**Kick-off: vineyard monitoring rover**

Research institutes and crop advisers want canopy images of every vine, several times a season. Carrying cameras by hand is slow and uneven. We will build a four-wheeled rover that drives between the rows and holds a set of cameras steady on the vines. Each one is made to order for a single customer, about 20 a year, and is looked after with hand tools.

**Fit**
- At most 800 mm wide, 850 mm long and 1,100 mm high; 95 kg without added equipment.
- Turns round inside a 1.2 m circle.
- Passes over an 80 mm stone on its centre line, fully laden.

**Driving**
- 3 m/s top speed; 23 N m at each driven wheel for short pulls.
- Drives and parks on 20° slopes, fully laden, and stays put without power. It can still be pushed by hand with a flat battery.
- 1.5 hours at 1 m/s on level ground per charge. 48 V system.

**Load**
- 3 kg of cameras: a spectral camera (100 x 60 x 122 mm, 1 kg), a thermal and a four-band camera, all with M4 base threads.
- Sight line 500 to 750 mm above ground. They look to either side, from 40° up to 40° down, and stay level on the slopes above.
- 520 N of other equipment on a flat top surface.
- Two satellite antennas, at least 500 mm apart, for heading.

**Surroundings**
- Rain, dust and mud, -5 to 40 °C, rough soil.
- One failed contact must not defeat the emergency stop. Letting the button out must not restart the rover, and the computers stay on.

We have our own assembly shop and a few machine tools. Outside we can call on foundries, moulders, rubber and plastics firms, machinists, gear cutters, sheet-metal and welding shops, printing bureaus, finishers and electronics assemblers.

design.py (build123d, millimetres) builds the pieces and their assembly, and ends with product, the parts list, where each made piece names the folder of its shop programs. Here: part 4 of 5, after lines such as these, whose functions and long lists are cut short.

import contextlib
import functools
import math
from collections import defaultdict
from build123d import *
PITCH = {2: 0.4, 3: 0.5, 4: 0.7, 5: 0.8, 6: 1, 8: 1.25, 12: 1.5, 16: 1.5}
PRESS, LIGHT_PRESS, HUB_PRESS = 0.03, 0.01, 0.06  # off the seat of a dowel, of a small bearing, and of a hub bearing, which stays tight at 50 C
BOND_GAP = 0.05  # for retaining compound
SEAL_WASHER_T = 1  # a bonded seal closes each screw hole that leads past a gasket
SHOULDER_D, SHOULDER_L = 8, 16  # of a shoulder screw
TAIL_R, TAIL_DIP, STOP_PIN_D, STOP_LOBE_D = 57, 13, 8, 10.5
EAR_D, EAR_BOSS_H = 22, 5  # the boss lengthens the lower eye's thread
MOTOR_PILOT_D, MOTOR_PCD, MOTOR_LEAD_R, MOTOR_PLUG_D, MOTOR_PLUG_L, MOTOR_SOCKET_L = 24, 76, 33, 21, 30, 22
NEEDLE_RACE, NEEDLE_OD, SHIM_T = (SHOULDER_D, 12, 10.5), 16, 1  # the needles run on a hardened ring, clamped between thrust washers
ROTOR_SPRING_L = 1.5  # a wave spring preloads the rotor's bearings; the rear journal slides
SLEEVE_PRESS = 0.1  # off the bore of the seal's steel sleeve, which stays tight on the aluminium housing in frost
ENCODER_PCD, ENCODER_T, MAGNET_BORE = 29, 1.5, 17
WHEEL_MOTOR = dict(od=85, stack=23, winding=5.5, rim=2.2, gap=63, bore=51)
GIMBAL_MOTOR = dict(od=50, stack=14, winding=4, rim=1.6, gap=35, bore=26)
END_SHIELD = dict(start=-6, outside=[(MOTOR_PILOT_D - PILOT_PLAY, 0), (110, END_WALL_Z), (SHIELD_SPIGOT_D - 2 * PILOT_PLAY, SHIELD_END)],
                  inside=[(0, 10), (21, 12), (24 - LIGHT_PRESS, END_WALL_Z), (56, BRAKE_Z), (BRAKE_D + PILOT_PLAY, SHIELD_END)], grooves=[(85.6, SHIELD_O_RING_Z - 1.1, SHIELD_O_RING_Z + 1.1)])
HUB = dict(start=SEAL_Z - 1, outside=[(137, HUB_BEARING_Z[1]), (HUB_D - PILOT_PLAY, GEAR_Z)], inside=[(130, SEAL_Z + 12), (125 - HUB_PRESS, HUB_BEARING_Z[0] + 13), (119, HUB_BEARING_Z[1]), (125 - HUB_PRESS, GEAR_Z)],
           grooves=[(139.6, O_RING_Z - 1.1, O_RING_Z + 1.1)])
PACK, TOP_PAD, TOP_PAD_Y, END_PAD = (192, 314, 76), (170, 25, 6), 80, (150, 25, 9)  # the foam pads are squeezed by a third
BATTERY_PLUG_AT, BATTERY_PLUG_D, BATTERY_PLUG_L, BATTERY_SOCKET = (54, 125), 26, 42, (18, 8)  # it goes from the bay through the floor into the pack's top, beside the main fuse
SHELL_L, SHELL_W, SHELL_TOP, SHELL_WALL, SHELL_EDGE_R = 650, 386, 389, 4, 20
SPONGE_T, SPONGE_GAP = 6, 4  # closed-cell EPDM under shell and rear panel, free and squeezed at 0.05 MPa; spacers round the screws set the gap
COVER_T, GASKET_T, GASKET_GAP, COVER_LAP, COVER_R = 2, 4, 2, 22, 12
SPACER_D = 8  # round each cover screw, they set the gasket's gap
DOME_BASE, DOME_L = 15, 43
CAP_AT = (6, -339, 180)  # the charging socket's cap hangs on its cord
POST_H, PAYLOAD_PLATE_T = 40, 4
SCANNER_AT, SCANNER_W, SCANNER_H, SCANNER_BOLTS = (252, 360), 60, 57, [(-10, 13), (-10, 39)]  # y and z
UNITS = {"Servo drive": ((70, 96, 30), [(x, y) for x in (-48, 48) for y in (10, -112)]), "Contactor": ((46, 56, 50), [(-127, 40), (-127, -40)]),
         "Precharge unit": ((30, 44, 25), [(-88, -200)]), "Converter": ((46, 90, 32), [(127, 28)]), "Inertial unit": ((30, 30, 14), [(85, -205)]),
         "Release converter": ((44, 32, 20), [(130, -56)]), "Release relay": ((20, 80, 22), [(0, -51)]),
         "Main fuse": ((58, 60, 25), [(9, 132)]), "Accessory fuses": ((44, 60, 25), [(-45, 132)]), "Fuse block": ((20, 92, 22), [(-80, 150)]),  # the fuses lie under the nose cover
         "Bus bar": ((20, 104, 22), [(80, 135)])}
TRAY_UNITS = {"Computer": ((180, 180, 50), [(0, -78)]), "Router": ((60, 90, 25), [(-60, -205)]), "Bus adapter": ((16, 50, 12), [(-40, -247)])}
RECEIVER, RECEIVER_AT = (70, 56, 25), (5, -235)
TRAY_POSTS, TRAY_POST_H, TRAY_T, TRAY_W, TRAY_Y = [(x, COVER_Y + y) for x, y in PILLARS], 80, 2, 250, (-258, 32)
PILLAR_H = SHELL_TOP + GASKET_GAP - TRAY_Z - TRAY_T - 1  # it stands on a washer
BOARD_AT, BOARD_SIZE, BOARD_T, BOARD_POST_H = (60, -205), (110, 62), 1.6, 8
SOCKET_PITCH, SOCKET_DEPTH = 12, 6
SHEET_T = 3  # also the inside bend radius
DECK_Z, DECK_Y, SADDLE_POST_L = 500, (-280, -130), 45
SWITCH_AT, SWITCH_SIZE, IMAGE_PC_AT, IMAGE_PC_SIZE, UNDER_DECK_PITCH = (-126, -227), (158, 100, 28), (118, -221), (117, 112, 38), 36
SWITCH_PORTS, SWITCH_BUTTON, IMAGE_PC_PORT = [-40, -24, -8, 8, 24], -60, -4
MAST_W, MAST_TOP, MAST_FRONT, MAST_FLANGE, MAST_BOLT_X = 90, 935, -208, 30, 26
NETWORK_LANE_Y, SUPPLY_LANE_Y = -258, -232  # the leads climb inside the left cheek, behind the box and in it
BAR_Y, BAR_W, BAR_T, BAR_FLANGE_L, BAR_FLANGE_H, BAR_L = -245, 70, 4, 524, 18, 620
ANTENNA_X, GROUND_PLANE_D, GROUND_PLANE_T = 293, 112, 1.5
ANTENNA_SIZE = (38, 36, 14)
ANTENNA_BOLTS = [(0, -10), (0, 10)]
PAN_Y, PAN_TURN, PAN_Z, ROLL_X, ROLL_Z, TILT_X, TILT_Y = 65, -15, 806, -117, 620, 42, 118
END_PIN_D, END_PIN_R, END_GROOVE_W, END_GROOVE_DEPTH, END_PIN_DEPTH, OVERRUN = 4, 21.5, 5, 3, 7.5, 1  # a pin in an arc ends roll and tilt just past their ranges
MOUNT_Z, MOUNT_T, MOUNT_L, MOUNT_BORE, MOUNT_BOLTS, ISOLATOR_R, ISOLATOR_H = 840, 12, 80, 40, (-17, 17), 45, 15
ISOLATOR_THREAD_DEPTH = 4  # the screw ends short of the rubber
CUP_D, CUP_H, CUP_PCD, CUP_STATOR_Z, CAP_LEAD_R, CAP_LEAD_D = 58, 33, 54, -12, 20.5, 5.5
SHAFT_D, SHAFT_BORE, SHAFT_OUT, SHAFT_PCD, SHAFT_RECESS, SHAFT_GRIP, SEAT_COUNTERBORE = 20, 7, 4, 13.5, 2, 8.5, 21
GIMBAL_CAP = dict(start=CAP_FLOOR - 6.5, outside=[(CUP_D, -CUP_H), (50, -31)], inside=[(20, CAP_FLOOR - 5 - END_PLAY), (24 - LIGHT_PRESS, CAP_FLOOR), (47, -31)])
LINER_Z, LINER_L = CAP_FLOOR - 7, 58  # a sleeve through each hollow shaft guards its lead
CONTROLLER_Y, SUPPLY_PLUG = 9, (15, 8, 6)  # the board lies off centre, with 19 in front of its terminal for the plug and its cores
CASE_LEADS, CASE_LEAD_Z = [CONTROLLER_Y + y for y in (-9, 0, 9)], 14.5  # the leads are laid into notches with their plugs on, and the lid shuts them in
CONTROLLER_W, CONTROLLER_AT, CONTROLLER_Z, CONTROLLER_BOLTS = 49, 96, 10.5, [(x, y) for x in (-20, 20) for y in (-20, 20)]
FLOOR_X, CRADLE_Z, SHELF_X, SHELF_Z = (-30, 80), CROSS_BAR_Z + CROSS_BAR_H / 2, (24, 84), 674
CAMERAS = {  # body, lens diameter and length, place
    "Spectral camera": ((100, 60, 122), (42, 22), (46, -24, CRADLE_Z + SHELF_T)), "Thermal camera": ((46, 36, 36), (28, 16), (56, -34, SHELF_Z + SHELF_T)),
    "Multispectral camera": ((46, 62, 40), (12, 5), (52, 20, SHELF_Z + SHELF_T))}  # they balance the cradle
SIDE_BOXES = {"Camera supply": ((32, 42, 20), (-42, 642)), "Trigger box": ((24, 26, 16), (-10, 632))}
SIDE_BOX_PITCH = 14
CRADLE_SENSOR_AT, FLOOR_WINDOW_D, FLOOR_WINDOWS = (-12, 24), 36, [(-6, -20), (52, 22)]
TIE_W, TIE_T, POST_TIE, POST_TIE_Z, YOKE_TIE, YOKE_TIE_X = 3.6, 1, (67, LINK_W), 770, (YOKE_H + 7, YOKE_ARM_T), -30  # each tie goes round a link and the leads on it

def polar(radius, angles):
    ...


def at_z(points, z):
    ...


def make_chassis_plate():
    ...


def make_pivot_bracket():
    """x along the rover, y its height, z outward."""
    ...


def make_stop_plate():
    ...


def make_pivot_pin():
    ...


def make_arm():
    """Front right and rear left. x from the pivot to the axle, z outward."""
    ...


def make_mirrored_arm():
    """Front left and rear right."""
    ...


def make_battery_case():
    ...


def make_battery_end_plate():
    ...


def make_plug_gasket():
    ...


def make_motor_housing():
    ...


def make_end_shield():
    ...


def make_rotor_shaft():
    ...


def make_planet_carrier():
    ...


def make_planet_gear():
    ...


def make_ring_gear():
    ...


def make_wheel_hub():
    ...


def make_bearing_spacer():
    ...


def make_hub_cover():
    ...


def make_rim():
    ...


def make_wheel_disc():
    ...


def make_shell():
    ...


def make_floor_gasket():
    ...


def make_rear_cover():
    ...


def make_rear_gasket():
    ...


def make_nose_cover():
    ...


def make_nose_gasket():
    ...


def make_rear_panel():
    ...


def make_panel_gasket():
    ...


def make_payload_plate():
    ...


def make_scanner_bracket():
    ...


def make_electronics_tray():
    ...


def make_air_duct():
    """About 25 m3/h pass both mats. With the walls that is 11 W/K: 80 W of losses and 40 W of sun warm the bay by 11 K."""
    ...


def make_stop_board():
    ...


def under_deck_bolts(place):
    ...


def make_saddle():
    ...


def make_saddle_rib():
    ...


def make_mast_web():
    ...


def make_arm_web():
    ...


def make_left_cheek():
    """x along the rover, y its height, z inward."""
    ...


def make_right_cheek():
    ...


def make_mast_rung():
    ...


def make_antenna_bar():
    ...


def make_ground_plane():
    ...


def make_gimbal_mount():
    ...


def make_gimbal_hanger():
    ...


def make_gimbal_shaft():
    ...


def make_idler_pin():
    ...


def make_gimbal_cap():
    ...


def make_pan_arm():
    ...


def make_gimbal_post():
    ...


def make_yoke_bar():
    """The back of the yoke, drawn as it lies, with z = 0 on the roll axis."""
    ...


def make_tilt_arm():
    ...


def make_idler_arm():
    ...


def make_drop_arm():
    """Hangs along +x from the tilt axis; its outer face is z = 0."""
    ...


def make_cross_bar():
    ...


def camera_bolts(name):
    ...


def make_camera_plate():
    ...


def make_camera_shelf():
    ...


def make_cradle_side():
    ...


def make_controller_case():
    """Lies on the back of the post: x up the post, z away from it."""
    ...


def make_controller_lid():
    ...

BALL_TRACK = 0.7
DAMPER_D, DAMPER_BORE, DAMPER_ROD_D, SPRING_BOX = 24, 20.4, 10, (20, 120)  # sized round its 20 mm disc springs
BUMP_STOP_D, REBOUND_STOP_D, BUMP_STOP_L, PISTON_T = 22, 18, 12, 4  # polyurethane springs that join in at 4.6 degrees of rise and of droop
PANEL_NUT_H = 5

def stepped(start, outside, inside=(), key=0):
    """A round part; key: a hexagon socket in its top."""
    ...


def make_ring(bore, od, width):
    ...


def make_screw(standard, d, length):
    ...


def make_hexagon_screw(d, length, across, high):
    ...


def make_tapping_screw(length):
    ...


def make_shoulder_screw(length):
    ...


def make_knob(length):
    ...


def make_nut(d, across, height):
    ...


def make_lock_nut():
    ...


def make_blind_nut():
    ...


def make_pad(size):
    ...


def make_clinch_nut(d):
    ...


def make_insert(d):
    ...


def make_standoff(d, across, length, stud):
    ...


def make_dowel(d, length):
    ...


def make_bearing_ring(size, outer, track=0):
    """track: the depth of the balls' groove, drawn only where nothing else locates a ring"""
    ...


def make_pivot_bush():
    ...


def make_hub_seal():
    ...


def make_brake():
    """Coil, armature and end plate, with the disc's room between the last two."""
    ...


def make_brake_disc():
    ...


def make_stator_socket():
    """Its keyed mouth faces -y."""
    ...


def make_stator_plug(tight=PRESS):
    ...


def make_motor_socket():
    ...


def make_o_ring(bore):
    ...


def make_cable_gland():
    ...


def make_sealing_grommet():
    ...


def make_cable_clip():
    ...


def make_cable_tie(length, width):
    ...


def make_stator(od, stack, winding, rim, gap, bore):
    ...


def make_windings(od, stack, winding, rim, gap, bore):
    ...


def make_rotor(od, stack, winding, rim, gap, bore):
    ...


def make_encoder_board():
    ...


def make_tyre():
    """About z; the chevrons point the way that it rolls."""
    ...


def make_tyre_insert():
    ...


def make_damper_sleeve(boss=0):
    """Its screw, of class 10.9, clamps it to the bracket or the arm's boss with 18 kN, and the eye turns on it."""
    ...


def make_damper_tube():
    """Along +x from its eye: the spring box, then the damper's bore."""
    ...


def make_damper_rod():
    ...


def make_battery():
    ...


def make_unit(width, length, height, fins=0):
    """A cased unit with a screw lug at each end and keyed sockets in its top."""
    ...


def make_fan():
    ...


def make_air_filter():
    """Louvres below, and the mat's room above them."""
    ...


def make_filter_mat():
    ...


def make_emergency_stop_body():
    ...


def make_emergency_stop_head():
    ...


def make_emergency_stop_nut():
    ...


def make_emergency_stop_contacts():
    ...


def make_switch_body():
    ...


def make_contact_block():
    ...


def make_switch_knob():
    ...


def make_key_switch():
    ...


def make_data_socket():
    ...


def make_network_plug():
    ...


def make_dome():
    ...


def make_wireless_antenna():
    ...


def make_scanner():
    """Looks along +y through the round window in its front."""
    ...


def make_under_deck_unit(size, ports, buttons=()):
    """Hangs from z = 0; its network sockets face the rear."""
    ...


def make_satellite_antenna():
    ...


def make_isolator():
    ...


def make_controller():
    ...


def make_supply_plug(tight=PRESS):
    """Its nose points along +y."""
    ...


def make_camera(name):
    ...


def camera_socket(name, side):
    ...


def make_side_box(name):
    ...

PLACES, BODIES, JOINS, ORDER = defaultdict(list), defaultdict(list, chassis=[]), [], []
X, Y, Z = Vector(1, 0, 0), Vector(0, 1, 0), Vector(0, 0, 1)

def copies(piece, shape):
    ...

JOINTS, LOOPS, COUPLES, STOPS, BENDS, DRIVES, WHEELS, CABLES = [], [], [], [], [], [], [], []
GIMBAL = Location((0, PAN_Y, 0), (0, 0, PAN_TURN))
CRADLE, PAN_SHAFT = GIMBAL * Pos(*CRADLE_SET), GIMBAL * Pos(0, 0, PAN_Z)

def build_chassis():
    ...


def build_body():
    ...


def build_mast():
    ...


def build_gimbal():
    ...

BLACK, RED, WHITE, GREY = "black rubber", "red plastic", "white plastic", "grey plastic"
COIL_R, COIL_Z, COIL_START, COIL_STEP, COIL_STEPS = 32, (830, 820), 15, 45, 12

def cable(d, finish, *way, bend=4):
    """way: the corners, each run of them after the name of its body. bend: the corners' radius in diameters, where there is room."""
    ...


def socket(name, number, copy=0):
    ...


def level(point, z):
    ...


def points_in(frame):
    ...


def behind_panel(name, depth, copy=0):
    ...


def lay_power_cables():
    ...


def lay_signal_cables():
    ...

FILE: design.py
def lay_payload_cables():
    port = lambda number: (PLACES["Network plug"][number] * Pos(0, 0, 22)).position
    g, c = points_in(GIMBAL), points_in(CRADLE)
    cable(5, WHITE, port(0), port(0) - Y * 30, (-110, -385, 366), (-30, -385, 345), (60, -380, 385), port(5) - Y * 30, port(5), bend=14)
    cable(5, WHITE, port(1), port(1) - Y * 35, (-75, -392, 425), port(6) - Y * 42, port(6), bend=10)
    for k in range(3):  # up the mast, round the pan axis and the post, and along the yoke to the cameras
        x, start, out = SHEET_T - MAST_W / 2 + 5 + 6 * k, port(2 + k), 6 * k
        mast = [start, start - Y * 28, (-10 + out, -335, 440), (20, -305, 490), (x, -290, 530), (x, NETWORK_LANE_Y, 530), (x, NETWORK_LANE_Y, 902), (x + 20, -110, 880), (x + 52, -30, 870), (x + 56, -10, COIL_Z[0])]
        turn = [g(*polar(COIL_R + out, [COIL_START + COIL_STEP * n])[0], COIL_Z[0] + (COIL_Z[1] - COIL_Z[0]) * n / COIL_STEPS) for n in range(COIL_STEPS)]
        coil = [(COIL_R + out + 12, 22, COIL_Z[0]), *turn[:COIL_STEPS // 2], "pan", *turn[COIL_STEPS // 2:]]
        post = [g(-90, -14 - out, 826), g(-150, -14 - out, 824), g(-180, -out, 808), g(-180, -out, POST_TIE_Z - 16), g(-215, -12, 720), g(-250 + out, -14, 640 + out), g(-195, -30, 622 + out)]
        side = 1 if k == 2 else -1
        lane = side * (129 - out % 12)
        yoke = ["camera roll", g(-112, -48, 645 + out), *[g(-100, -20, 648)] * (side > 0), g(-96, side * 70, 641 + out / 2), g(-76, lane, 641), g(-5, lane, 641)]
        yoke += [g(TILT_X + 8, lane, 648 + out), g(TILT_X + 8, side * (88 - out), 648 + out)]  # over the drop arm's head, where it never swings, and down through the tilt axis
        end = ["tilt", g(TILT_X, side * (88 - out), ROLL_Z - 8), c(20, side * (88 - out), 562)]
        if k == 0:
            end += [c(-48, -68, 566), c(-48, -68, 621)]
        else:
            at = camera_socket("Thermal camera" if k == 1 else "Multispectral camera", -1)
            end += [c(-30, side * 70, 566), c(-45, side * 40, 600), c(-40, at.Y, 670), c(-5, at.Y, at.Z), c(*at)]
        cable(5, WHITE, *mast, *coil, *post, *yoke, *end, bend=10)
    at = camera_socket("Spectral camera", -1)
    cable(4, WHITE, "tilt", c(-36, -68, 621), c(-36, -68, 592), c(-52, at.Y, 592), c(-52, at.Y, at.Z), c(*at))
    (_, height, _), (u, v) = SIDE_BOXES["Trigger box"]
    for name, x in zip(CAMERAS, (-2, 3, 8)):  # 12 V and the frame pulse
        at, top = camera_socket(name, 1), 704 + x
        cable(3, BLACK, "tilt", c(u + x, -68, v + height / 2), c(u + x, -68, top), *([c(-40, at.Y, top), c(-40, at.Y, at.Z)] if at.Z < SHELF_Z else [c(u + x, at.Y, at.Z)]), c(*at))
    cable(3, BLACK, "tilt", c(-42, -63, 663), c(-42, -63, 678), c(-17, -63, 678), c(-17, -63, 645))  # from the supply to the trigger box
    # 12 V from the payload outlet to the switch and the image computer; 48 V and CAN from the gimbal outlet, through the pan shaft
    outlet, gimbal_outlet = behind_panel("Payload outlet", -3), behind_panel("Gimbal outlet", -3)
    rise = lambda x: [outlet + (x, 0, 0), outlet + (x, -45, 0), (x - 34, -366, 420)]
    cable(4, BLACK, *rise(-2.2), (-22, -300, 470), (-22, -245, 481), (SWITCH_AT[0] + SWITCH_SIZE[0] / 2, -245, 481))
    cable(4, BLACK, *rise(2.2), (-17, -300, 470), (20, -262, 486), (IMAGE_PC_AT[0] - IMAGE_PC_SIZE[0] / 2, -262, 486))
    case_x, notch = ROLL_X - CUP_H - CASE_LEAD_Z, ROLL_Z + CONTROLLER_AT
    cable(5, BLACK, gimbal_outlet, gimbal_outlet - Y * 45, (26, -368, 420), (20, -312, 484), (0, -305, 520), (-26, SUPPLY_LANE_Y, 520), (-26, SUPPLY_LANE_Y, 890), (0, -40, 890), (0, PAN_Y, 890),
          (0, PAN_Y, 850), "pan", (0, PAN_Y, 800), (0, PAN_Y, 747), g(-42, -8, 747), g(-62, -10, 776), g(-112, -24, 776), g(-190, -30, 766), g(-216, -52, notch + 8),
          g(case_x, -60, notch), g(case_x, CONTROLLER_Y - CONTROLLER_W / 2 - SUPPLY_PLUG[1], notch))
    cable(4, BLACK, socket("Satellite receiver", 9), level(socket("Satellite receiver", 9), 482), (IMAGE_PC_AT[0] - IMAGE_PC_SIZE[0] / 2, -205, 482))
    for side in (-1, 1):
        start, top = socket("Satellite receiver", 2 + side), MAST_TOP + BAR_T + GROUND_PLANE_T + 4
        cable(2.5, BLACK, start, level(start, 476), (side * 8, -300, 476), (side * 8, -300, 520), *((1.5 * side - 35, SUPPLY_LANE_Y, z) for z in (520, 900)), (side * 20, -205, 915), (side * 20, -195, top),
              (side * 60, BAR_Y + 10, top), (side * 220, BAR_Y, top), (side * (ANTENNA_X - ANTENNA_SIZE[0] / 2), BAR_Y, top), bend=6)
    charge, cap = behind_panel("Charging socket", -2) - X * 14, Vector(CAP_AT)
    cable(1.5, GREY, charge, (CAP_AT[0], CAP_AT[1], charge.Z - 30), "socket cap", cap, bend=20)


def lay_gimbal_leads():
    g, c = points_in(GIMBAL), points_in(CRADLE)
    case_x, board, cap_x, bore_x = ROLL_X - CUP_H - CASE_LEAD_Z, ROLL_Z + CONTROLLER_AT - 21.5, ROLL_X + GIMBAL_CAP["start"], ROLL_X - CUP_H / 2
    windings = CUP_STATOR_Z - GIMBAL_MOTOR["stack"] - GIMBAL_MOTOR["winding"]
    cable(4, BLACK, "pan", g(-CAP_LEAD_R, 0, PAN_Z + windings), g(-CAP_LEAD_R, 0, 750), g(-42, 5, 750), g(-55, 8, 794), g(-119, 8.5, 794), g(bore_x, 0, 794), g(bore_x, 0, 750),
          g(case_x, 0, 750), g(case_x, 0, board + 43))
    cable(4, BLACK, "pan", g(case_x, CASE_LEADS[2], board), g(case_x, CASE_LEADS[2], 650), g(cap_x - 18, CASE_LEADS[2], 628), *(g(x, 0, ROLL_Z - CAP_LEAD_R) for x in (cap_x - 18, cap_x, ROLL_X + windings)))
    cap_y = TILT_Y - GIMBAL_CAP["start"]
    far = cap_y + 16
    cable(4, BLACK, "pan", g(case_x, CASE_LEADS[0], board), g(case_x, CASE_LEADS[0], 590), "camera roll", g(-165, 0, 525), g(-115, 10, 525), g(-100, 30, 590), g(-85, 110, 582), g(-10, far, ROLL_Z),
          *(g(TILT_X - CAP_LEAD_R, y, ROLL_Z) for y in (far, cap_y, TILT_Y - windings)), bend=9)
    sensor = Vector(*CRADLE_SENSOR_AT, CRADLE_Z - 8 + SOCKET_DEPTH)
    cable(3, BLACK, "pan", g(case_x, CASE_LEADS[1], board), g(case_x, CASE_LEADS[1], 650), g(cap_x - 18, 0, ROLL_Z), "camera roll", g(ROLL_X - 15, 0, ROLL_Z), g(-82, 0, ROLL_Z), g(-82, 60, 642), g(-60, 127, 642), g(0, far + 4, 642),
          g(TILT_X, far + 4, ROLL_Z), "tilt", g(TILT_X, TILT_Y + 15, ROLL_Z), g(TILT_X, 88, ROLL_Z), c(-10, 80, 516), c(*level(sensor, 516)), c(*sensor))


def lay_cables():
    lay_power_cables()
    lay_signal_cables()
    lay_payload_cables()
    lay_gimbal_leads()


# ---- Entries of the parts list
def made(folder, material, finish):
    return {"folder": folder, "material": material, "finish": finish}


def standard(name):
    return {"bought": name, "finish": "stainless steel"}


def bought(name, material, finish, grams, threads=None):
    return {"bought": name, "material": material, "finish": finish, "grams": grams, **({"threads": threads} if threads else {})}


def male(d, z0, z1, pitch=None):
    return [{"male": True, "d": d, "pitch": pitch or PITCH[d], "from": [0, 0, z0], "to": [0, 0, z1]}]


def female(d, z0, z1, pitch=None):
    return [{**male(d, z0, z1, pitch)[0], "male": False}]


def tapped_hole(d, mouth, run):
    return [{"male": False, "d": d, "pitch": PITCH[d], "from": list(mouth), "to": list(Vector(mouth) + run)}]


def holes_from_above(points):
    return [t for mouth in at_z(points, 0) for t in tapped_hole(3, mouth, Z * -7)]


def camera_threads(name):
    x, y, _ = CAMERAS[name][2]
    return [t for u, v in camera_bolts(name) for t in tapped_hole(4, (u - x, v - y, 0), Z * 8)]


if __name__ == "__main__":
    build_chassis()
    build_body()
    build_mast()
    build_gimbal()
    lay_cables()
    assembly = Compound(children=[
        *copies("Chassis plate", make_chassis_plate()),  # Chassis plate
        *copies("Pivot bracket", make_pivot_bracket()),  # Pivot bracket
        *copies("Dowel 6x12", make_dowel(6, 12)),  # Dowel 6x12
        *copies("Cap screw M6x16", make_screw("ISO4762", 6, 16)),  # Cap screw M6x16
        *copies("Mirrored arm", make_mirrored_arm()),  # Mirrored arm
        *copies("Pivot bush", make_pivot_bush()),  # Pivot bush
        *copies("Stop pin", make_dowel(STOP_PIN_D, 40)),  # Stop pin
        *copies("Pivot pin", make_pivot_pin()),  # Pivot pin
        *copies("Cap screw M5x16", make_screw("ISO4762", 5, 16)),  # Cap screw M5x16
        *copies("Pivot washer", make_ring(8.4, 30, 2)),  # Pivot washer
        *copies("Cap screw M8x16", make_screw("ISO4762", 8, 16)),  # Cap screw M8x16
        *copies("Damper tube", make_damper_tube()),  # Damper tube
        *copies("Damper rod", make_damper_rod()),  # Damper rod
        *copies("Motor housing", make_motor_housing()),  # Motor housing
        *copies("End shield", make_end_shield()),  # End shield
        *copies("Shield O-ring", make_o_ring(END_SHIELD["grooves"][0][0])),  # Shield O-ring
        *copies("Rotor spring", make_ring(12.2, 15.8, ROTOR_SPRING_L)),  # Rotor spring
        *copies("Stator socket", make_stator_socket()),  # Stator socket
        *copies("Stator plug", make_stator_plug()),  # Stator plug
        *copies("Motor socket", make_motor_socket()),  # Motor socket
        *copies("Motor plug", stepped(-7, [(MOTOR_PLUG_D, 8), (18, 22), (12, MOTOR_PLUG_L)], [(17, 0), (8.2, MOTOR_PLUG_L)])),  # Motor plug
        *copies("Brake", make_brake()),  # Brake
        *copies("Brake disc", make_brake_disc()),  # Brake disc
        *copies("Cap screw M3x30", make_screw("ISO4762", 3, 30)),  # Cap screw M3x30
        *copies("Seal sleeve", make_ring(110 - SLEEVE_PRESS, 110.56, 14)),  # Seal sleeve
        *copies("Rotor shaft", make_rotor_shaft()),  # Rotor shaft
        *copies("Planet carrier", make_planet_carrier()),  # Planet carrier
        *copies("Bearing 6901 outer", make_bearing_ring("6901", True, BALL_TRACK)),  # Bearing 6901 outer
        *copies("Bearing 6901 inner", make_bearing_ring("6901", False, BALL_TRACK)),  # Bearing 6901 inner
        *copies("Encoder board", make_encoder_board()),  # Encoder board
        *copies("Cap screw M2x6", make_screw("ISO4762", 2, 6)),  # Cap screw M2x6
        *copies("Wheel motor stator", make_stator(**WHEEL_MOTOR)),  # Wheel motor stator
        *copies("Wheel motor windings", make_windings(**WHEEL_MOTOR)),  # Wheel motor windings
        *copies("Encoder magnet", make_ring(MAGNET_BORE, 23, ENCODER_T)),  # Encoder magnet
        *copies("Wheel motor rotor", make_rotor(**WHEEL_MOTOR)),  # Wheel motor rotor
        *copies("Wheel hub", make_wheel_hub()),  # Wheel hub
        *copies("Bearing 61820 outer", make_bearing_ring("61820", True)),  # Bearing 61820 outer
        *copies("Bearing 61820 inner", make_bearing_ring("61820", False)),  # Bearing 61820 inner
        *copies("Bearing spacer", make_bearing_spacer()),  # Bearing spacer
        *copies("Hub seal", make_hub_seal()),  # Hub seal
        *copies("Cover O-ring", make_o_ring(HUB["grooves"][0][0])),  # Cover O-ring
        *copies("Bearing 6002 outer", make_bearing_ring("6002", True)),  # Bearing 6002 outer
        *copies("Bearing 6002 inner", make_bearing_ring("6002", False)),  # Bearing 6002 inner
        *copies("Cap screw M4x16", make_screw("ISO4762", 4, 16)),  # Cap screw M4x16
        *copies("Ring gear", make_ring_gear()),  # Ring gear
        *copies("Thrust washer", make_ring(8.1, 21, SHIM_T)),  # Thrust washer
        *copies("Planet gear", make_planet_gear()),  # Planet gear
        *copies("Needle bearing", make_ring(NEEDLE_RACE[1] + 0.02, NEEDLE_OD, 10)),  # Needle bearing
        *copies("Needle race", make_ring(*NEEDLE_RACE)),  # Needle race
        *copies("Shoulder screw 8x16", make_shoulder_screw(SHOULDER_L)),  # Shoulder screw 8x16
        *copies("Hub cover", make_hub_cover()),  # Hub cover
        *copies("Bonded seal M4", make_ring(4.1, 7.2, SEAL_WASHER_T)),  # Bonded seal M4
        *copies("Cap screw M4x30", make_screw("ISO4762", 4, 30)),  # Cap screw M4x30
        *copies("Button screw M6x16", make_screw("ISO7380", 6, 16)),  # Button screw M6x16
        *copies("Cable gland", make_cable_gland()),  # Cable gland
        *copies("Rim", make_rim()),  # Rim
        *copies("Tyre", make_tyre()),  # Tyre
        *copies("Tyre insert", make_tyre_insert()),  # Tyre insert
        *copies("Wheel disc", make_wheel_disc()),  # Wheel disc
        *copies("Button screw M4x10", make_screw("ISO7380", 4, 10)),  # Button screw M4x10

        *copies("Bump stop", make_ring(DAMPER_ROD_D, BUMP_STOP_D, BUMP_STOP_L)),  # Bump stop
        *copies("Rebound stop", make_ring(DAMPER_ROD_D, REBOUND_STOP_D, BUMP_STOP_L)),  # Rebound stop
        *copies("Rod sleeve", make_damper_sleeve(EAR_BOSS_H)),  # Rod sleeve
        *copies("Damper sleeve", make_damper_sleeve()),  # Damper sleeve
        *copies("Washer M8", make_ring(8.4, 16, 1.6)),  # Washer M8
        *copies("Hexagon screw M8x30", make_hexagon_screw(8, 30, 13, 5.3)),  # Hexagon screw M8x30
        *copies("Hexagon screw M8x35", make_hexagon_screw(8, 35, 13, 5.3)),  # Hexagon screw M8x35
        *copies("Arm", make_arm()),  # Arm
        *copies("Stop plate", make_stop_plate()),  # Stop plate
        *copies("Battery case", make_battery_case()),  # Battery case
        *copies("Clinch nut M4", make_clinch_nut(4)),  # Clinch nut M4
        *copies("Battery", make_battery()),  # Battery
        *copies("Top pad", make_pad(TOP_PAD)),  # Top pad
        *copies("Battery end plate", make_battery_end_plate()),  # Battery end plate
        *copies("Plug gasket", make_plug_gasket()),  # Plug gasket
        *copies("Battery plug", stepped(-BATTERY_SOCKET[1], [(BATTERY_SOCKET[0] + PRESS, 0), (BATTERY_PLUG_D, 32), (20, BATTERY_PLUG_L)])),  # Battery plug
        *copies("End pad", make_pad(END_PAD)),  # End pad
        *copies("Button screw M4x6", make_screw("ISO7380", 4, 6)),  # Button screw M4x6
        *copies("Lock washer M4", make_ring(4.4, 7.6, 1.8)),  # Lock washer M4
        *copies("Button screw M4x8", make_screw("ISO7380", 4, 8)),  # Button screw M4x8
        *copies("Servo drive", make_unit(*UNITS["Servo drive"][0], 6)),  # Servo drive
        *copies("Contactor", make_unit(*UNITS["Contactor"][0])),  # Contactor
        *copies("Precharge unit", make_unit(*UNITS["Precharge unit"][0])),  # Precharge unit
        *copies("Main fuse", make_unit(*UNITS["Main fuse"][0])),  # Main fuse
        *copies("Accessory fuses", make_unit(*UNITS["Accessory fuses"][0])),  # Accessory fuses
        *copies("Fuse block", make_unit(*UNITS["Fuse block"][0])),  # Fuse block
        *copies("Bus bar", make_unit(*UNITS["Bus bar"][0])),  # Bus bar
        *copies("Converter", make_unit(*UNITS["Converter"][0], 6)),  # Converter
        *copies("Release converter", make_unit(*UNITS["Release converter"][0])),  # Release converter
        *copies("Release relay", make_unit(*UNITS["Release relay"][0])),  # Release relay
        *copies("Inertial unit", make_unit(*UNITS["Inertial unit"][0])),  # Inertial unit
        *copies("Fan", make_fan()),  # Fan
        *copies("Air duct", make_air_duct()),  # Air duct
        *copies("Cap screw M4x35", make_screw("ISO4762", 4, 35)),  # Cap screw M4x35
        *copies("Air filter", make_air_filter()),  # Air filter
        *copies("Filter mat", make_filter_mat()),  # Filter mat
        *copies("Tray post", make_standoff(5, 8, TRAY_POST_H, 6)),  # Tray post
        *copies("Load pillar", make_standoff(5, 8, PILLAR_H, 10)),  # Load pillar
        *copies("Shell", make_shell()),  # Shell
        *copies("Floor gasket", make_floor_gasket()),  # Floor gasket
        *copies("Insert M4", make_insert(4)),  # Insert M4
        *copies("Gasket spacer", make_ring(4.2, SPACER_D, SPONGE_GAP)),  # Gasket spacer
        *copies("Shell spacer", make_ring(5.3, SPACER_D, SPONGE_GAP + SHELL_WALL)),  # Shell spacer
        *copies("Panel gasket", make_panel_gasket()),  # Panel gasket
        *copies("Rear panel", make_rear_panel()),  # Rear panel
        *copies("Button screw M3x10", make_screw("ISO7380", 3, 10)),  # Button screw M3x10
        *copies("Stop button", make_emergency_stop_body()),  # Stop button
        *copies("Stop button head", make_emergency_stop_head()),  # Stop button head
        *copies("Stop button nut", make_emergency_stop_nut()),  # Stop button nut
        *copies("Stop button contacts", make_emergency_stop_contacts()),  # Stop button contacts
        *copies("Main switch", make_switch_body()),  # Main switch
        *copies("Main switch knob", make_switch_knob()),  # Main switch knob
        *copies("Panel nut M22", make_nut(22, 26, PANEL_NUT_H)),  # Panel nut M22
        *copies("Main switch contacts", make_contact_block()),  # Main switch contacts
        *copies("Charging socket", stepped(-22, [(22, 0), (28, 3), (22, 17)], [(0, 5), (18, 17)])),  # Charging socket
        *copies("Data socket", make_data_socket()),  # Data socket
        *copies("Restart button", stepped(-28, [(16, 0), (19, 3), (14, 7)])),  # Restart button
        *copies("Panel nut M16", make_nut(16, 19, PANEL_NUT_H)),  # Panel nut M16
        *copies("Computer button", stepped(-28, [(16, 0), (19, 3), (14, 7)])),  # Computer button
        *copies("Payload outlet", stepped(-16, [(16, 0), (19, 2), (15, 10)], [(0, 3), (12, 10)])),  # Payload outlet
        *copies("Gimbal outlet", stepped(-16, [(16, 0), (19, 2), (15, 10)], [(0, 3), (12, 10)])),  # Gimbal outlet
        *copies("Brake switch", make_key_switch()),  # Brake switch
        *copies("Release socket", stepped(-16, [(16, 0), (19, 2), (12, 10)], [(0, 3), (9, 10)])),  # Release socket
        *copies("Radio dome", stepped(-14, [(12, 0), (30, DOME_BASE)])),  # Radio dome
        *copies("Radio dome cap", make_dome()),  # Radio dome cap
        *copies("Panel nut M12", make_nut(12, 15, PANEL_NUT_H)),  # Panel nut M12
        *copies("Wireless antenna", make_wireless_antenna()),  # Wireless antenna
        *copies("Panel nut M6", make_nut(6, 10, PANEL_NUT_H)),  # Panel nut M6
        *copies("Shell washer", make_ring(5.3, 15, 1.2)),  # Shell washer
        *copies("Button screw M5x14", make_screw("ISO7380", 5, 14)),  # Button screw M5x14
        *copies("Button screw M5x12", make_screw("ISO7380", 5, 12)),  # Button screw M5x12
        *copies("Button screw M5x10", make_screw("ISO7380", 5, 10)),  # Button screw M5x10
        *copies("Electronics tray", make_electronics_tray()),  # Electronics tray
        *copies("Clinch nut M3", make_clinch_nut(3)),  # Clinch nut M3
        *copies("Computer", make_unit(*TRAY_UNITS["Computer"][0], 14)),  # Computer
        *copies("Router", make_unit(*TRAY_UNITS["Router"][0])),  # Router
        *copies("Bus adapter", make_unit(*TRAY_UNITS["Bus adapter"][0])),  # Bus adapter
        *copies("Board post", make_standoff(3, 5.5, BOARD_POST_H, 6)),  # Board post
        *copies("Stop board", make_stop_board()),  # Stop board
        *copies("Button screw M3x6", make_screw("ISO7380", 3, 6)),  # Button screw M3x6
        *copies("Nose gasket", make_nose_gasket()),  # Nose gasket
        *copies("Spacer M4", make_ring(4.2, SPACER_D, GASKET_GAP)),  # Spacer M4
        *copies("Nose cover", make_nose_cover()),  # Nose cover
        *copies("Blind nut M4", make_blind_nut()),  # Blind nut M4
        *copies("Sealing grommet", make_sealing_grommet()),  # Sealing grommet
        *copies("Scanner bracket", make_scanner_bracket()),  # Scanner bracket
        *copies("Laser scanner", make_scanner()),  # Laser scanner
        *copies("Button screw M3x8", make_screw("ISO7380", 3, 8)),  # Button screw M3x8
        *copies("Rear gasket", make_rear_gasket()),  # Rear gasket
        *copies("Rear cover", make_rear_cover()),  # Rear cover
        *copies("Payload post", make_standoff(4, 7, POST_H, 10)),  # Payload post
        *copies("Load post", make_standoff(5, 10, POST_H, 10)),  # Load post
        *copies("Bonded seal M5", make_ring(5.7, 10, SEAL_WASHER_T)),  # Bonded seal M5
        *copies("Payload plate", make_payload_plate()),  # Payload plate
        *copies("Satellite receiver", make_unit(*RECEIVER)),  # Satellite receiver
        *copies("Button screw M4x12", make_screw("ISO7380", 4, 12)),  # Button screw M4x12
        *copies("Lock nut M4", make_lock_nut()),  # Lock nut M4
        *copies("Socket cap", stepped(0, [(27, 26)], [(0, 10), (22, 26)])),  # Socket cap
        *copies("Saddle post", make_standoff(8, 13, SADDLE_POST_L, 14)),  # Saddle post
        *copies("Saddle", make_saddle()),  # Saddle
        *copies("Saddle rib", make_saddle_rib()),  # Saddle rib
        *copies("Network switch", make_under_deck_unit(SWITCH_SIZE, SWITCH_PORTS, [SWITCH_BUTTON])),  # Network switch
        *copies("Network plug", make_network_plug()),  # Network plug
        *copies("Image computer", make_under_deck_unit(IMAGE_PC_SIZE, [IMAGE_PC_PORT])),  # Image computer
        *copies("Left cheek", make_left_cheek()),  # Left cheek
        *copies("Mast web", make_mast_web()),  # Mast web
        *copies("Arm web", make_arm_web()),  # Arm web
        *copies("Clinch nut M6", make_clinch_nut(6)),  # Clinch nut M6
        *copies("Clinch nut M5", make_clinch_nut(5)),  # Clinch nut M5
        *copies("Cable clip", make_cable_clip()),  # Cable clip
        *copies("Mast rung", make_mast_rung()),  # Mast rung
        *copies("Gimbal mount", make_gimbal_mount()),  # Gimbal mount
        *copies("Cap screw M5x12", make_screw("ISO4762", 5, 12)),  # Cap screw M5x12
        *copies("Right cheek", make_right_cheek()),  # Right cheek
        *copies("Antenna bar", make_antenna_bar()),  # Antenna bar
        *copies("Ground plane", make_ground_plane()),  # Ground plane
        *copies("Satellite antenna", make_satellite_antenna()),  # Satellite antenna
        *copies("Button screw M6x12", make_screw("ISO7380", 6, 12)),  # Button screw M6x12
        *copies("Cap screw M8x12", make_screw("ISO4762", 8, 12)),  # Cap screw M8x12
        *copies("Isolator", make_isolator()),  # Isolator
        *copies("Gimbal hanger", make_gimbal_hanger()),  # Gimbal hanger
        *copies("Gimbal post", make_gimbal_post()),  # Gimbal post
        *copies("Gimbal shaft", make_gimbal_shaft()),  # Gimbal shaft
        *copies("Gimbal cap", make_gimbal_cap()),  # Gimbal cap
        *copies("Bearing 6804 outer", make_bearing_ring("6804", True)),  # Bearing 6804 outer
        *copies("Bearing 6804 inner", make_bearing_ring("6804", False)),  # Bearing 6804 inner
        *copies("Gimbal motor stator", make_stator(**GIMBAL_MOTOR)),  # Gimbal motor stator
        *copies("Gimbal motor windings", make_windings(**GIMBAL_MOTOR)),  # Gimbal motor windings
        *copies("Gimbal motor rotor", make_rotor(**GIMBAL_MOTOR)),  # Gimbal motor rotor
        *copies("Lead grommet", stepped(-1.5, [(8, 0), (CAP_LEAD_D + 0.1, 6)], [(4.2, 6)])),  # Lead grommet
        *copies("Bearing 6802 outer", make_bearing_ring("6802", True)),  # Bearing 6802 outer
        *copies("Bearing 6802 inner", make_bearing_ring("6802", False)),  # Bearing 6802 inner
        *copies("Cap screw M2x16", make_screw("ISO4762", 2, 16)),  # Cap screw M2x16
        *copies("Controller case", make_controller_case()),  # Controller case
        *copies("Gimbal controller", make_controller()),  # Gimbal controller
        *copies("Supply plug", make_supply_plug()),  # Supply plug
        *copies("Tapping screw", make_tapping_screw(9.5)),  # Tapping screw
        *copies("Controller lid", make_controller_lid()),  # Controller lid
        *copies("Pan arm", make_pan_arm()),  # Pan arm
        *copies("Washer M5", make_ring(5.3, 10, 1)),  # Washer M5
        *copies("Cap screw M5x35", make_screw("ISO4762", 5, 35)),  # Cap screw M5x35
        *copies("Balance knob", make_knob(35)),  # Balance knob
        *copies("Yoke bar", make_yoke_bar()),  # Yoke bar
        *copies("Cap screw M3x16", make_screw("ISO4762", 3, 16)),  # Cap screw M3x16
        *copies("Shaft liner", make_ring(6, SHAFT_BORE - BOND_GAP, LINER_L)),  # Shaft liner
        *copies("Tilt arm", make_tilt_arm()),  # Tilt arm
        *copies("Dowel 4x12", make_dowel(4, 12)),  # Dowel 4x12
        *copies("Dowel 4x16", make_dowel(4, 16)),  # Dowel 4x16
        *copies("Dowel 4x28", make_dowel(4, 28)),  # Dowel 4x28
        *copies("Pan stop pin", make_dowel(END_PIN_D, 28)),  # Pan stop pin
        *copies("Drop arm", make_drop_arm()),  # Drop arm
        *copies("Cap screw M4x20", make_screw("ISO4762", 4, 20)),  # Cap screw M4x20
        *copies("Idler arm", make_idler_arm()),  # Idler arm
        *copies("Idler pin", make_idler_pin()),  # Idler pin
        *copies("Cross bar", make_cross_bar()),  # Cross bar
        *copies("Camera plate", make_camera_plate()),  # Camera plate
        *copies("Spectral camera", make_camera("Spectral camera")),  # Spectral camera
        *copies("Button screw M4x14", make_screw("ISO7380", 4, 14)),  # Button screw M4x14
        *copies("Cradle side", make_cradle_side()),  # Cradle side
        *copies("Camera supply", make_side_box("Camera supply")),  # Camera supply
        *copies("Trigger box", make_side_box("Trigger box")),  # Trigger box
        *copies("Camera shelf", make_camera_shelf()),  # Camera shelf
        *copies("Thermal camera", make_camera("Thermal camera")),  # Thermal camera
        *copies("Multispectral camera", make_camera("Multispectral camera")),  # Multispectral camera
        *copies("Hexagon screw M5x30", make_hexagon_screw(5, 30, 8, 3.5)),  # Hexagon screw M5x30
        *copies("Clamp nut", stepped(0, [(10, 6.5), (20, 11.5)], [(5, 11.5)])),  # Clamp nut
        *copies("Cradle sensor", make_unit(20, 20, 8)),  # Cradle sensor
        *copies("Post tie", make_cable_tie(*POST_TIE)),  # Post tie
        *copies("Yoke tie", make_cable_tie(*YOKE_TIE)),  # Yoke tie
    ])
    payload_centre = list((GIMBAL * Pos(TILT_X, 0, ROLL_Z)).position)  # a balanced payload acts where the roll and tilt axes cross
    strut = "push-pull disc spring damper 10/24, 203 long and adjustable, stroke 14, 375 N/mm both ways to 3040 N, with eye sleeves and bump and rebound stops of 90 Shore A"
    brake = "slim spring-applied brake 3.5 N m, at least 3.1 N m when worn, 24 V 9 W, 71 x 21, for a 25 mm square"
    connector = "keyed hybrid connector pair, 3 poles of 15 A (40 A peak) and 5 signal poles"
    product = {
        "name": "Vineyard monitoring rover",
        "yearly": 20,
        "pieces": {
            "Chassis plate": made("chassis_plate", "structural steel S355", "black paint"),
            "Pivot bracket": made("pivot_bracket", "aluminium 6061-T6", "black anodised"),
            "Dowel 6x12": {"bought": "ISO2338 6x12"},
            "Cap screw M6x16": standard("ISO4762 M6x16"),
            "Mirrored arm": made("mirrored_arm", "aluminium 6061-T6", "black anodised"),
            "Pivot bush": bought("flanged composite bush 20 x 23 x 16.5, flange 30", "steel with bronze and ptfe lining", "zinc steel", 15),
            "Stop pin": bought("hardened dowel pin 8 m6 x 40, stainless, ISO 8734", "hardened stainless steel", "ground steel", 16),
            "Pivot pin": made("pivot_pin", "stainless steel 17-4PH", "stainless steel"),  # turned from bar that is sold aged, H1150
            "Cap screw M5x16": standard("ISO4762 M5x16"),
            "Pivot washer": bought("large washer M8 x 30, stainless", "stainless steel", "stainless steel", 10),
            "Cap screw M8x16": standard("ISO4762 M8x16"),
            "Damper tube": bought(strut, "mild steel S235", "black paint", 350),
            "Damper rod": bought(strut, "steel C45", "chrome", 85),
            "Motor housing": made("motor_housing", "aluminium 6061-T6", "black anodised"),
            "End shield": made("end_shield", "aluminium 6061-T6", "black anodised"),
            "Shield O-ring": {"bought": "ORING 85.6x1.5"},
            "Rotor spring": bought("bearing preload wave washer 12.2 x 15.8, 2.5 free, 20 N at 1.5", "spring steel", "steel", 0.3),
            "Stator socket": bought(connector, "pa6", "black plastic", 2),
            "Stator plug": bought(connector, "pa6", "black plastic", 2),
            "Motor socket": bought("keyed hybrid motor socket M17 with M16 x 1.5 stud, IP67, 20 A, 40 A peak, with brake and signal poles", "brass", "nickel", 25, male(16, 0, -8, 1.5) + male(17, MOTOR_SOCKET_L - 9, MOTOR_SOCKET_L, 1)),
            "Motor plug": bought("keyed hybrid motor plug M17, moulded on its lead, IP67", "tpu and brass", "black plastic", 35, female(17, 0, -7, 1)),
            "Brake": bought(brake, "steel", "zinc steel", 415),
            "Brake disc": bought(brake, "friction lining", "dark grey plastic", 12),
            "Cap screw M3x30": standard("ISO4762 M3x30"),
            "Seal sleeve": bought("shaft wear sleeve 110 x 14, free bore 109.9, 110.56 fitted, hard stainless, plunge ground", "hardened stainless steel", "ground steel", 11),
            "Rotor shaft": made("rotor_shaft", "alloy steel 42CrMo4", "steel"),
            "Planet carrier": made("planet_carrier", "aluminium 6061-T6", "aluminium"),
            "Bearing 6901 outer": {"bought": "BEARING 6901"},
            "Bearing 6901 inner": {"bought": "BEARING 6901"},
            "Encoder board": bought("magnetic ring encoder, bore 17, absolute 14 bit, 5 V", "glass-epoxy board", "green plastic", 3),
            "Cap screw M2x6": standard("ISO4762 M2x6"),
            "Wheel motor stator": bought("frameless servo motor 85 x 23, bore 51, 2.4 N m, Hall sensors, wound for 48 V, 500 W at 2440 rpm", "laminated silicon steel", "steel", 291),
            "Wheel motor windings": bought("frameless servo motor 85 x 23, bore 51, 2.4 N m, Hall sensors, wound for 48 V, 500 W at 2440 rpm", "copper, potted", "copper", 174),
            "Encoder magnet": bought("magnetic ring encoder, bore 17, absolute 14 bit, 5 V", "bonded ferrite", "black plastic", 1.2),
            "Wheel motor rotor": bought("frameless servo motor 85 x 23, bore 51, 2.4 N m, Hall sensors, wound for 48 V, 500 W at 2440 rpm", "steel ring with neodymium magnets", "nickel", 180),
            "Wheel hub": made("wheel_hub", "aluminium 6061-T6", "black anodised"),
            "Bearing 61820 outer": bought("thin section ball bearing 61820-2RS C3, 100 x 125 x 13, 18.3 kN", "bearing steel", "ground steel", 180),
            "Bearing 61820 inner": bought("thin section ball bearing 61820-2RS C3, 100 x 125 x 13, 18.3 kN", "bearing steel", "ground steel", 127),
            "Bearing spacer": made("bearing_spacer", "aluminium 6061-T6", "aluminium"),
            "Hub seal": bought("rotary shaft seal 110 x 130 x 12, type AS with dust lip, nbr", "rubber", "black rubber", 100),
            "Cover O-ring": {"bought": "ORING 139.6x1.5"},
            "Bearing 6002 outer": {"bought": "BEARING 6002"},
            "Bearing 6002 inner": {"bought": "BEARING 6002"},
            "Cap screw M4x16": standard("ISO4762 M4x16"),
            "Ring gear": made("ring_gear", "alloy steel 42CrMo4", "steel"),
            "Thrust washer": bought("thrust washer AS0821, 8 x 21 x 1, hardened", "spring steel", "steel", 2),
            "Planet gear": made("planet_gear", "case-hardening steel 16MnCr5", "steel"),
            "Needle bearing": bought("drawn cup needle bearing HK1210, 12 x 16 x 10", "bearing steel", "steel", 4.6),
            "Needle race": bought("inner ring IR 8 x 12 x 10.5, 60 HRC, ground", "bearing steel", "ground steel", 5),
            "Shoulder screw 8x16": bought("shoulder screw ISO 7379 8 x 16, M6, hardened and ground", "alloy steel", "steel", 13, male(6, -16, -27)),
            "Hub cover": made("hub_cover", "aluminium 6061-T6", "black anodised"),
            "Bonded seal M4": bought("bonded seal M4, 4.1 x 7.2 x 1, nitrile, 400 bar", "stainless steel", "stainless steel", 0.2),
            "Cap screw M4x30": standard("ISO4762 M4x30"),
            "Button screw M6x16": standard("ISO7380 M6x16"),
            "Cable gland": bought("cable gland M16 x 1.5, for 5 to 9 mm", "pa6", "black plastic", 7, male(16, 0, -8, 1.5)),
            "Rim": made("rim", "aluminium 6061-T6", "aluminium"),
            "Tyre": bought("tyre 235 x 142 for a 160 rim, chevron tread, with foam insert", "rubber", "#6a625a rubber", 1400),
            "Tyre insert": bought("tyre 235 x 142 for a 160 rim, chevron tread, with foam insert", "foam", "grey foam", 160),
            "Wheel disc": made("wheel_disc", "aluminium 5052-H32", "polished aluminium"),
            "Button screw M4x10": standard("ISO7380 M4x10"),
            "Bump stop": bought(strut, "rubber", "black rubber", 4),
            "Rebound stop": bought(strut, "rubber", "black rubber", 2.5),
            "Rod sleeve": bought(strut, "steel C45", "zinc steel", 10),
            "Damper sleeve": bought(strut, "steel C45", "zinc steel", 19),
            "Washer M8": standard("ISO7089 M8"),
            "Hexagon screw M8x30": {"bought": "ISO4017 M8x30", "finish": "zinc steel"},
            "Hexagon screw M8x35": {"bought": "ISO4017 M8x35", "finish": "zinc steel"},
            "Arm": made("arm", "aluminium 6061-T6", "black anodised"),
            "Stop plate": made("stop_plate", "mild steel S235", "black paint"),
            "Battery case": made("battery_case", "mild steel S235", "black paint"),
            "Clinch nut M4": {"bought": "CLINCH M4"},
            "Battery": bought("sealed IP67 lithium iron phosphate battery pack 48 V 15 Ah, 60 A, with an 80 A fuse behind its socket, protection board and thermistor", "lithium cells in a plastic case", "blue plastic", 6600),
            "Top pad": bought("self-adhesive cellular rubber strip 25 x 6", "foam", "black foam", 4),
            "Battery end plate": made("battery_end_plate", "mild steel S235", "black paint"),
            "Plug gasket": made("plug_gasket", "foam", "black foam"),
            "Battery plug": bought("keyed push-pull battery plug, 2 poles, 60 A, IP67", "pa6", "black plastic", 45),
            "End pad": bought("self-adhesive cellular rubber strip 25 x 9", "foam", "black foam", 6),
            "Button screw M4x6": standard("ISO7380 M4x6"),
            "Lock washer M4": bought("wedge lock washer pair M4, 4.4 x 7.6 x 1.8", "stainless steel", "stainless steel", 0.4),
            "Button screw M4x8": standard("ISO7380 M4x8"),
            "Servo drive": bought("brushless servo drive 48 V, 20 A, 40 A peak, CAN, separate 12 V logic supply, two safe torque off inputs, 24 V brake output, plug-in terminals", "aluminium", "aluminium", 280),
            "Contactor": bought("sealed DC contactor 48 V 100 A with mirror contact, coil 12 V 4 W", "plastic", "black plastic", 200),
            "Precharge unit": bought("precharge unit 48 V: relay-switched 4.7 ohm 50 W resistor, coil output at 90 % link voltage, latching time-out 0.3 s", "aluminium", "aluminium", 70),
            "Main fuse": bought("fuse box 58 V with blade fuses, 60 A main, 15 A charge, 7.5 A converter, 5 A precharge and 3 A brake release", "plastic", "black plastic", 115),
            "Accessory fuses": bought("fuse box 32 V with return bar and blade fuses of 5, 5, 7.5, 3 and 2 A", "plastic", "black plastic", 85),
            "Fuse block": bought("fuse block 58 V 100 A with four 20 A blade fuses, one of 7.5 A and one of 5 A", "plastic", "red plastic", 100),
            "Bus bar": bought("covered distribution block 100 A", "plastic", "black plastic", 90),
            "Converter": bought("DC converter 48 V to 12 V, 20 A", "aluminium", "aluminium", 300),
            "Release converter": bought("DC converter 9 to 75 V in, 24 V 40 W out, two fused and diode-coupled inputs", "aluminium", "aluminium", 60),
            "Release relay": bought("relay module 24 V, four changeover contacts of 2 A", "plastic", "grey plastic", 45),
            "Inertial unit": bought("inertial measurement unit, USB", "plastic", "orange plastic", 25),
            "Fan": bought("fan 80 x 25, 12 V 5 W, 100 m3/h, 100 Pa", "plastic", "black plastic", 85),
            "Air duct": made("air_duct", "PA12", "black plastic"),
            "Cap screw M4x35": standard("ISO4762 M4x35"),
            "Air filter": bought("louvred fan filter 80 x 80 with G2 mat and lip seal, IP54", "pa6", "black plastic", 22),
            "Filter mat": bought("louvred fan filter 80 x 80 with G2 mat and lip seal, IP54", "felt", "white felt", 1.5),
            "Tray post": bought("hexagon standoff M5 x 80, male and female", "zinc steel", "zinc steel", 33, male(5, 0, -6) + female(5, TRAY_POST_H, TRAY_POST_H - 12)),
            "Load pillar": bought("hexagon standoff M5 x 90, male and female", "zinc steel", "zinc steel", 38, male(5, 0, -10) + female(5, PILLAR_H, PILLAR_H - 12)),
            "Shell": made("shell", "PA6", "black plastic"),
            "Floor gasket": made("floor_gasket", "foam", "black foam"),
            "Insert M4": {"bought": "INSERT M4x4"},
            "Gasket spacer": bought("aluminium round spacer M4 x 4, plain, outside 8", "aluminium", "aluminium", 0.4),
            "Shell spacer": bought("stainless round spacer M5 x 8, plain, outside 8", "stainless steel", "stainless steel", 1.8),
            "Panel gasket": made("panel_gasket", "foam", "black foam"),
            "Rear panel": made("rear_panel", "stainless steel 304", "polished stainless steel"),
            "Button screw M3x10": standard("ISO7380 M3x10"),
            "Stop button": bought("emergency stop button 22 mm, 30 mm head, twist release, 2 NC", "pa6", "black plastic", 14, male(22, -13, -0.5, 1.5)),
            "Stop button head": bought("emergency stop button 22 mm, 30 mm head, twist release, 2 NC", "pa6", "red plastic", 9),
            "Stop button nut": bought("emergency stop button 22 mm, 30 mm head, twist release, 2 NC", "pa6", "grey plastic", 4, female(22, -8, -2, 1.5)),
            "Stop button contacts": bought("emergency stop button 22 mm, 30 mm head, twist release, 2 NC", "pa6", "grey plastic", 28),
            "Main switch": bought("rotary battery isolator switch 22 mm, 60 V 63 A", "zinc", "chrome", 30, male(22, 0, -9, 1.5)),
            "Main switch knob": bought("rotary battery isolator switch 22 mm, 60 V 63 A", "pa6", "black plastic", 8),
            "Panel nut M22": bought("panel nut M22 x 1.5", "brass", "nickel", 8, female(22, PANEL_NUT_H, 0, 1.5)),
            "Main switch contacts": bought("rotary battery isolator switch 22 mm, 60 V 63 A", "pa6", "grey plastic", 60),
            "Charging socket": bought("keyed round charging socket 22 mm, 3 poles, 16 A", "pa6", "black plastic", 25, male(22, 0, -12, 1.5)),
            "Data socket": bought("panel feed-through 22 mm, RJ45 or USB", "zinc", "chrome", 22, male(22, 0, -12, 1.5)),
            "Restart button": bought("panel push button 16 mm, momentary, 1 changeover, IP67", "stainless steel", "stainless steel", 14, male(16, 0, -12, 1)),
            "Panel nut M16": bought("panel nut M16 x 1", "brass", "nickel", 4, female(16, PANEL_NUT_H, 0, 1)),
            "Computer button": bought("panel push button 16 mm, momentary, green", "pa6", "green plastic", 10, male(16, 0, -12, 1)),
            "Payload outlet": bought("keyed round power socket 16 mm, 2 poles, 15 A", "zinc", "chrome", 12, male(16, 0, -12, 1)),
            "Gimbal outlet": bought("keyed round socket 16 mm, 4 poles, 60 V 10 A", "zinc", "chrome", 12, male(16, 0, -12, 1)),
            "Brake switch": bought("panel key switch 16 mm, maintained, 1 NO + 1 NC, IP65", "zinc", "chrome", 22, male(16, 0, -12, 1)),
            "Release socket": bought("keyed round power inlet 16 mm, 2 pins, 60 V 5 A, IP67", "zinc", "chrome", 12, male(16, 0, -12, 1)),
            "Radio dome": bought("dome antenna 30 x 43, 868 MHz, M12 stud", "brass", "chrome", 45, male(12, 0, -14, 1)),
            "Radio dome cap": bought("dome antenna 30 x 43, 868 MHz, M12 stud", "ABS", "black plastic", 10),
            "Panel nut M12": bought("panel nut M12 x 1", "brass", "nickel", 3, female(12, PANEL_NUT_H, 0, 1)),
            "Wireless antenna": bought("swivel antenna 2.4 GHz 5 dBi with bulkhead socket", "plastic", "black plastic", 28, male(6, 0, -10, 0.75)),
            "Panel nut M6": bought("panel nut M6 x 0.75", "brass", "nickel", 2, female(6, PANEL_NUT_H, 0, 0.75)),
            "Shell washer": bought("large washer ISO 7093 M5 x 15, stainless", "stainless steel", "stainless steel", 1.4),
            "Button screw M5x14": standard("ISO7380 M5x14"),
            "Button screw M5x12": standard("ISO7380 M5x12"),
            "Button screw M5x10": standard("ISO7380 M5x10"),
            "Electronics tray": made("electronics_tray", "galvanised steel DX51D", "zinc steel"),
            "Clinch nut M3": {"bought": "CLINCH M3"},
            "Computer": bought("fanless Mini-ITX computer 12 V 35 W", "aluminium", "black paint", 1500),
            "Router": bought("wireless router 802.11n with 868 MHz radio, 12 V 6 W", "plastic", "dark grey plastic", 150),
            "Bus adapter": bought("USB to CAN adapter", "plastic", "grey plastic", 20),
            "Board post": bought("hexagon standoff M3 x 8, male and female", "brass", "nickel", 1.6, male(3, 0, -6) + female(3, BOARD_POST_H, 1)),
            "Stop board": made("stop_board", "FR4", "green plastic"),
            "Button screw M3x6": standard("ISO7380 M3x6"),
            "Nose gasket": made("nose_gasket", "foam", "black foam"),
            "Spacer M4": bought("aluminium round spacer M4 x 2, plain, outside 8", "aluminium", "aluminium", 0.2),
            "Nose cover": made("nose_cover", "aluminium 5052-H32", "black paint"),
            "Blind nut M4": bought("blind self-clinching nut M4, closed end", "stainless steel", "stainless steel", 2, female(4, 7.1, -0.9)),
            "Sealing grommet": bought("split sealing grommet for a 14 mm hole and two 4 mm leads", "rubber", "black rubber", 1),
            "Scanner bracket": made("scanner_bracket", "aluminium 5052-H32", "light grey paint"),
            "Laser scanner": bought("laser range scanner 60 x 60, 12 V 8 W, Ethernet", "pc", "black plastic", 250, [t for y, z in SCANNER_BOLTS for s in (-1, 1) for t in tapped_hole(3, (s * SCANNER_W / 2, y, z), X * -s * 8)]),
            "Button screw M3x8": standard("ISO7380 M3x8"),
            "Rear gasket": made("rear_gasket", "foam", "black foam"),
            "Rear cover": made("rear_cover", "aluminium 5052-H32", "black paint"),
            "Payload post": bought("hexagon standoff M4 x 40, male and female, stainless", "stainless steel", "stainless steel", 12, male(4, 0, -10) + female(4, POST_H, POST_H - 12)),
            "Load post": bought("hexagon standoff M5 x 40, male and female, stainless", "stainless steel", "stainless steel", 26, male(5, 0, -10) + female(5, POST_H, POST_H - 12)),
            "Bonded seal M5": bought("bonded seal M5, 5.7 x 10 x 1, nitrile, 400 bar", "stainless steel", "stainless steel", 0.3),
            "Payload plate": made("payload_plate", "aluminium 5052-H32", "dark grey anodised aluminium"),
            "Satellite receiver": bought("two-antenna satellite receiver, 5 V 1.5 W", "aluminium", "black paint", 130),
            "Button screw M4x12": standard("ISO7380 M4x12"),
            "Lock nut M4": standard("ISO10511 M4"),
            "Socket cap": bought("dust cap with cord for a 22 mm socket", "pa6", "grey plastic", 8),
            "Saddle post": bought("hexagon standoff M8 x 45, male and female, steel", "zinc steel", "zinc steel", 48, male(8, 0, -14) + female(8, SADDLE_POST_L, SADDLE_POST_L - 12)),
            "Saddle": made("saddle", "mild steel S235", "black paint"),
            "Saddle rib": made("saddle_rib", "mild steel S235", "black paint"),
            "Network switch": bought("gigabit network switch with power over Ethernet, 12 V", "steel", "dark blue paint", 450, holes_from_above(under_deck_bolts((0, 0)))),
            "Network plug": bought("RJ45 plug with boot", "pc", "white plastic", 3),
            "Image computer": bought("small-form image computer 12 V 28 W", "aluminium", "black paint", 600, holes_from_above(under_deck_bolts((0, 0)))),
            "Left cheek": made("left_cheek", "aluminium 5052-H32", "light grey anodised aluminium"),
            "Mast web": made("mast_web", "aluminium 5052-H32", "light grey anodised aluminium"),
            "Arm web": made("arm_web", "aluminium 5052-H32", "light grey anodised aluminium"),
            "Clinch nut M6": {"bought": "CLINCH M6"},
            "Clinch nut M5": {"bought": "CLINCH M5"},
            "Cable clip": bought("self-adhesive cable clamp 25 x 25 for three 5 mm leads", "pa6", "black plastic", 3),
            "Mast rung": made("mast_rung", "aluminium 6061-T6", "aluminium"),
            "Gimbal mount": made("gimbal_mount", "aluminium 6061-T6", "aluminium"),
            "Cap screw M5x12": standard("ISO4762 M5x12"),
            "Right cheek": made("right_cheek", "aluminium 5052-H32", "light grey anodised aluminium"),
            "Antenna bar": made("antenna_bar", "aluminium 5052-H32", "light grey anodised aluminium"),
            "Ground plane": made("ground_plane", "galvanised steel DX51D", "zinc steel"),
            "Satellite antenna": bought("active satellite patch antenna 38 x 36, screw mount", "plastic on a zinc base", "dark grey plastic", 45, [t for mouth in at_z(ANTENNA_BOLTS, 0) for t in tapped_hole(3, mouth, Z * 8)]),
            "Button screw M6x12": standard("ISO7380 M6x12"),
            "Cap screw M8x12": standard("ISO4762 M8x12"),
            "Isolator": bought("rubber buffer mount 15 x 15 M4, 70 Shore A, stud 10 mm and tapped hole", "rubber bonded to steel", "black rubber", 8, male(4, 0, -10) + female(4, ISOLATOR_H, ISOLATOR_H - ISOLATOR_THREAD_DEPTH)),
            "Gimbal hanger": made("gimbal_hanger", "aluminium 6061-T6", "black anodised"),
            "Gimbal post": made("gimbal_post", "aluminium 6061-T6", "black anodised"),
            "Gimbal shaft": made("gimbal_shaft", "aluminium 7075-T6", "aluminium"),
            "Gimbal cap": made("gimbal_cap", "aluminium 6061-T6", "black anodised"),
            "Bearing 6804 outer": {"bought": "BEARING 6804"},  # ordered as 6804-2RS, sealed against rain and dust
            "Bearing 6804 inner": {"bought": "BEARING 6804"},
            "Gimbal motor stator": bought("frameless gimbal motor 50 x 14, 20 poles, 0.42 N m at 4.4 A", "laminated silicon steel", "steel", 69),
            "Gimbal motor windings": bought("frameless gimbal motor 50 x 14, 20 poles, 0.42 N m at 4.4 A", "copper, potted", "copper", 43),
            "Gimbal motor rotor": bought("frameless gimbal motor 50 x 14, 20 poles, 0.42 N m at 4.4 A", "steel ring with neodymium magnets", "nickel", 45),
            "Lead grommet": bought("push-in cable sleeve 5.5 x 4.2", "rubber", "black rubber", 0.3),
            "Bearing 6802 outer": {"bought": "BEARING 6802"},  # ordered as 6802-2RS, sealed against rain and dust
            "Bearing 6802 inner": {"bought": "BEARING 6802"},
            "Cap screw M2x16": standard("ISO4762 M2x16"),
            "Controller case": made("controller_case", "PA12", "black plastic"),
            "Gimbal controller": bought("three-axis brushless gimbal controller, 32 bit, 48 V, CAN, 13 A peak a motor, plug-in supply terminal", "glass-epoxy board", "black plastic", 24),
            "Supply plug": bought("plug-in screw terminal block, 4 poles, pitch 3.5, 8 A", "PA66", "green plastic", 2),
            "Tapping screw": standard("TAPPING 2.9x9.5"),
            "Controller lid": made("controller_lid", "PA12", "black plastic"),
            "Pan arm": made("pan_arm", "aluminium 6061-T6", "black anodised"),
            "Washer M5": standard("ISO7089 M5"),
            "Cap screw M5x35": standard("ISO4762 M5x35"),
            "Balance knob": bought("knurled thumb screw M5 x 35, red head", "aluminium on a steel stud", "#8c1620 paint", 11, male(5, 0, -35)),
            "Yoke bar": made("yoke_bar", "aluminium 6061-T6", "black anodised"),
            "Cap screw M3x16": standard("ISO4762 M3x16"),
            "Shaft liner": bought("nylon sleeving 7 x 6", "pa6", "black plastic", 0.6),
            "Tilt arm": made("tilt_arm", "aluminium 6061-T6", "black anodised"),
            "Dowel 4x12": {"bought": "ISO2338 4x12"},
            "Dowel 4x16": bought("hardened dowel pin 4 m6 x 16, stainless, ISO 8734", "hardened stainless steel", "ground steel", 1.6),
            "Dowel 4x28": {"bought": "ISO2338 4x28"},
            "Pan stop pin": bought("hardened dowel pin 4 m6 x 28, stainless, ISO 8734", "hardened stainless steel", "ground steel", 2.7),
            "Drop arm": made("drop_arm", "aluminium 6061-T6", "black anodised"),
            "Cap screw M4x20": standard("ISO4762 M4x20"),
            "Idler arm": made("idler_arm", "aluminium 6061-T6", "black anodised"),
            "Idler pin": made("idler_pin", "aluminium 7075-T6", "aluminium"),
            "Cross bar": made("cross_bar", "aluminium 6061-T6", "black anodised"),
            "Camera plate": made("camera_plate", "aluminium 6061-T6", "black anodised"),
            "Spectral camera": bought("hyperspectral camera with C-mount lens, 12 V 7 W, Ethernet", "aluminium", "black paint", 1000, camera_threads("Spectral camera")),
            "Button screw M4x14": standard("ISO7380 M4x14"),
            "Cradle side": made("cradle_side", "stainless steel 304", "polished stainless steel"),
            "Camera supply": bought("power-over-Ethernet splitter 12 V 2 A", "ABS", "white plastic", 45, [t for s in (-1, 1) for t in tapped_hole(3, (0, s * SIDE_BOX_PITCH / 2, 0), Z * 8)]),
            "Trigger box": bought("camera trigger splitter", "ABS", "#e3d5b8 plastic", 15, [t for s in (-1, 1) for t in tapped_hole(3, (0, s * SIDE_BOX_PITCH / 2, 0), Z * 8)]),
            "Camera shelf": made("camera_shelf", "aluminium 6061-T6", "black anodised"),
            "Thermal camera": bought("thermal camera with lens, 12 V 3 W, Ethernet", "aluminium", "black paint", 220, camera_threads("Thermal camera")),
            "Multispectral camera": bought("four-band multispectral camera, 12 V 4 W", "aluminium", "#b9b4d0 paint", 170, camera_threads("Multispectral camera")),
            "Hexagon screw M5x30": standard("ISO4017 M5x30"),
            "Clamp nut": {"bought": "DIN466 M5", "finish": "blackened steel"},
            "Cradle sensor": bought("gimbal inertial sensor, I2C", "plastic", "black plastic", 6),
            "Post tie": bought("cable tie 3.6 x 250", "PA66", "grey plastic", 1),
            "Yoke tie": bought("cable tie 3.6 x 140", "PA66", "black plastic", 0.6),
        },
        "bodies": BODIES, "joins": JOINS, "joints": JOINTS, "loops": LOOPS, "couples": COUPLES, "stops": STOPS, "bends": BENDS, "drives": DRIVES,
        "rolls": {"along": [0, 1, 0], "wheels": WHEELS},
        "tools": [{"on": "Camera plate-1", "at": payload_centre, "payload_kg": 3}],
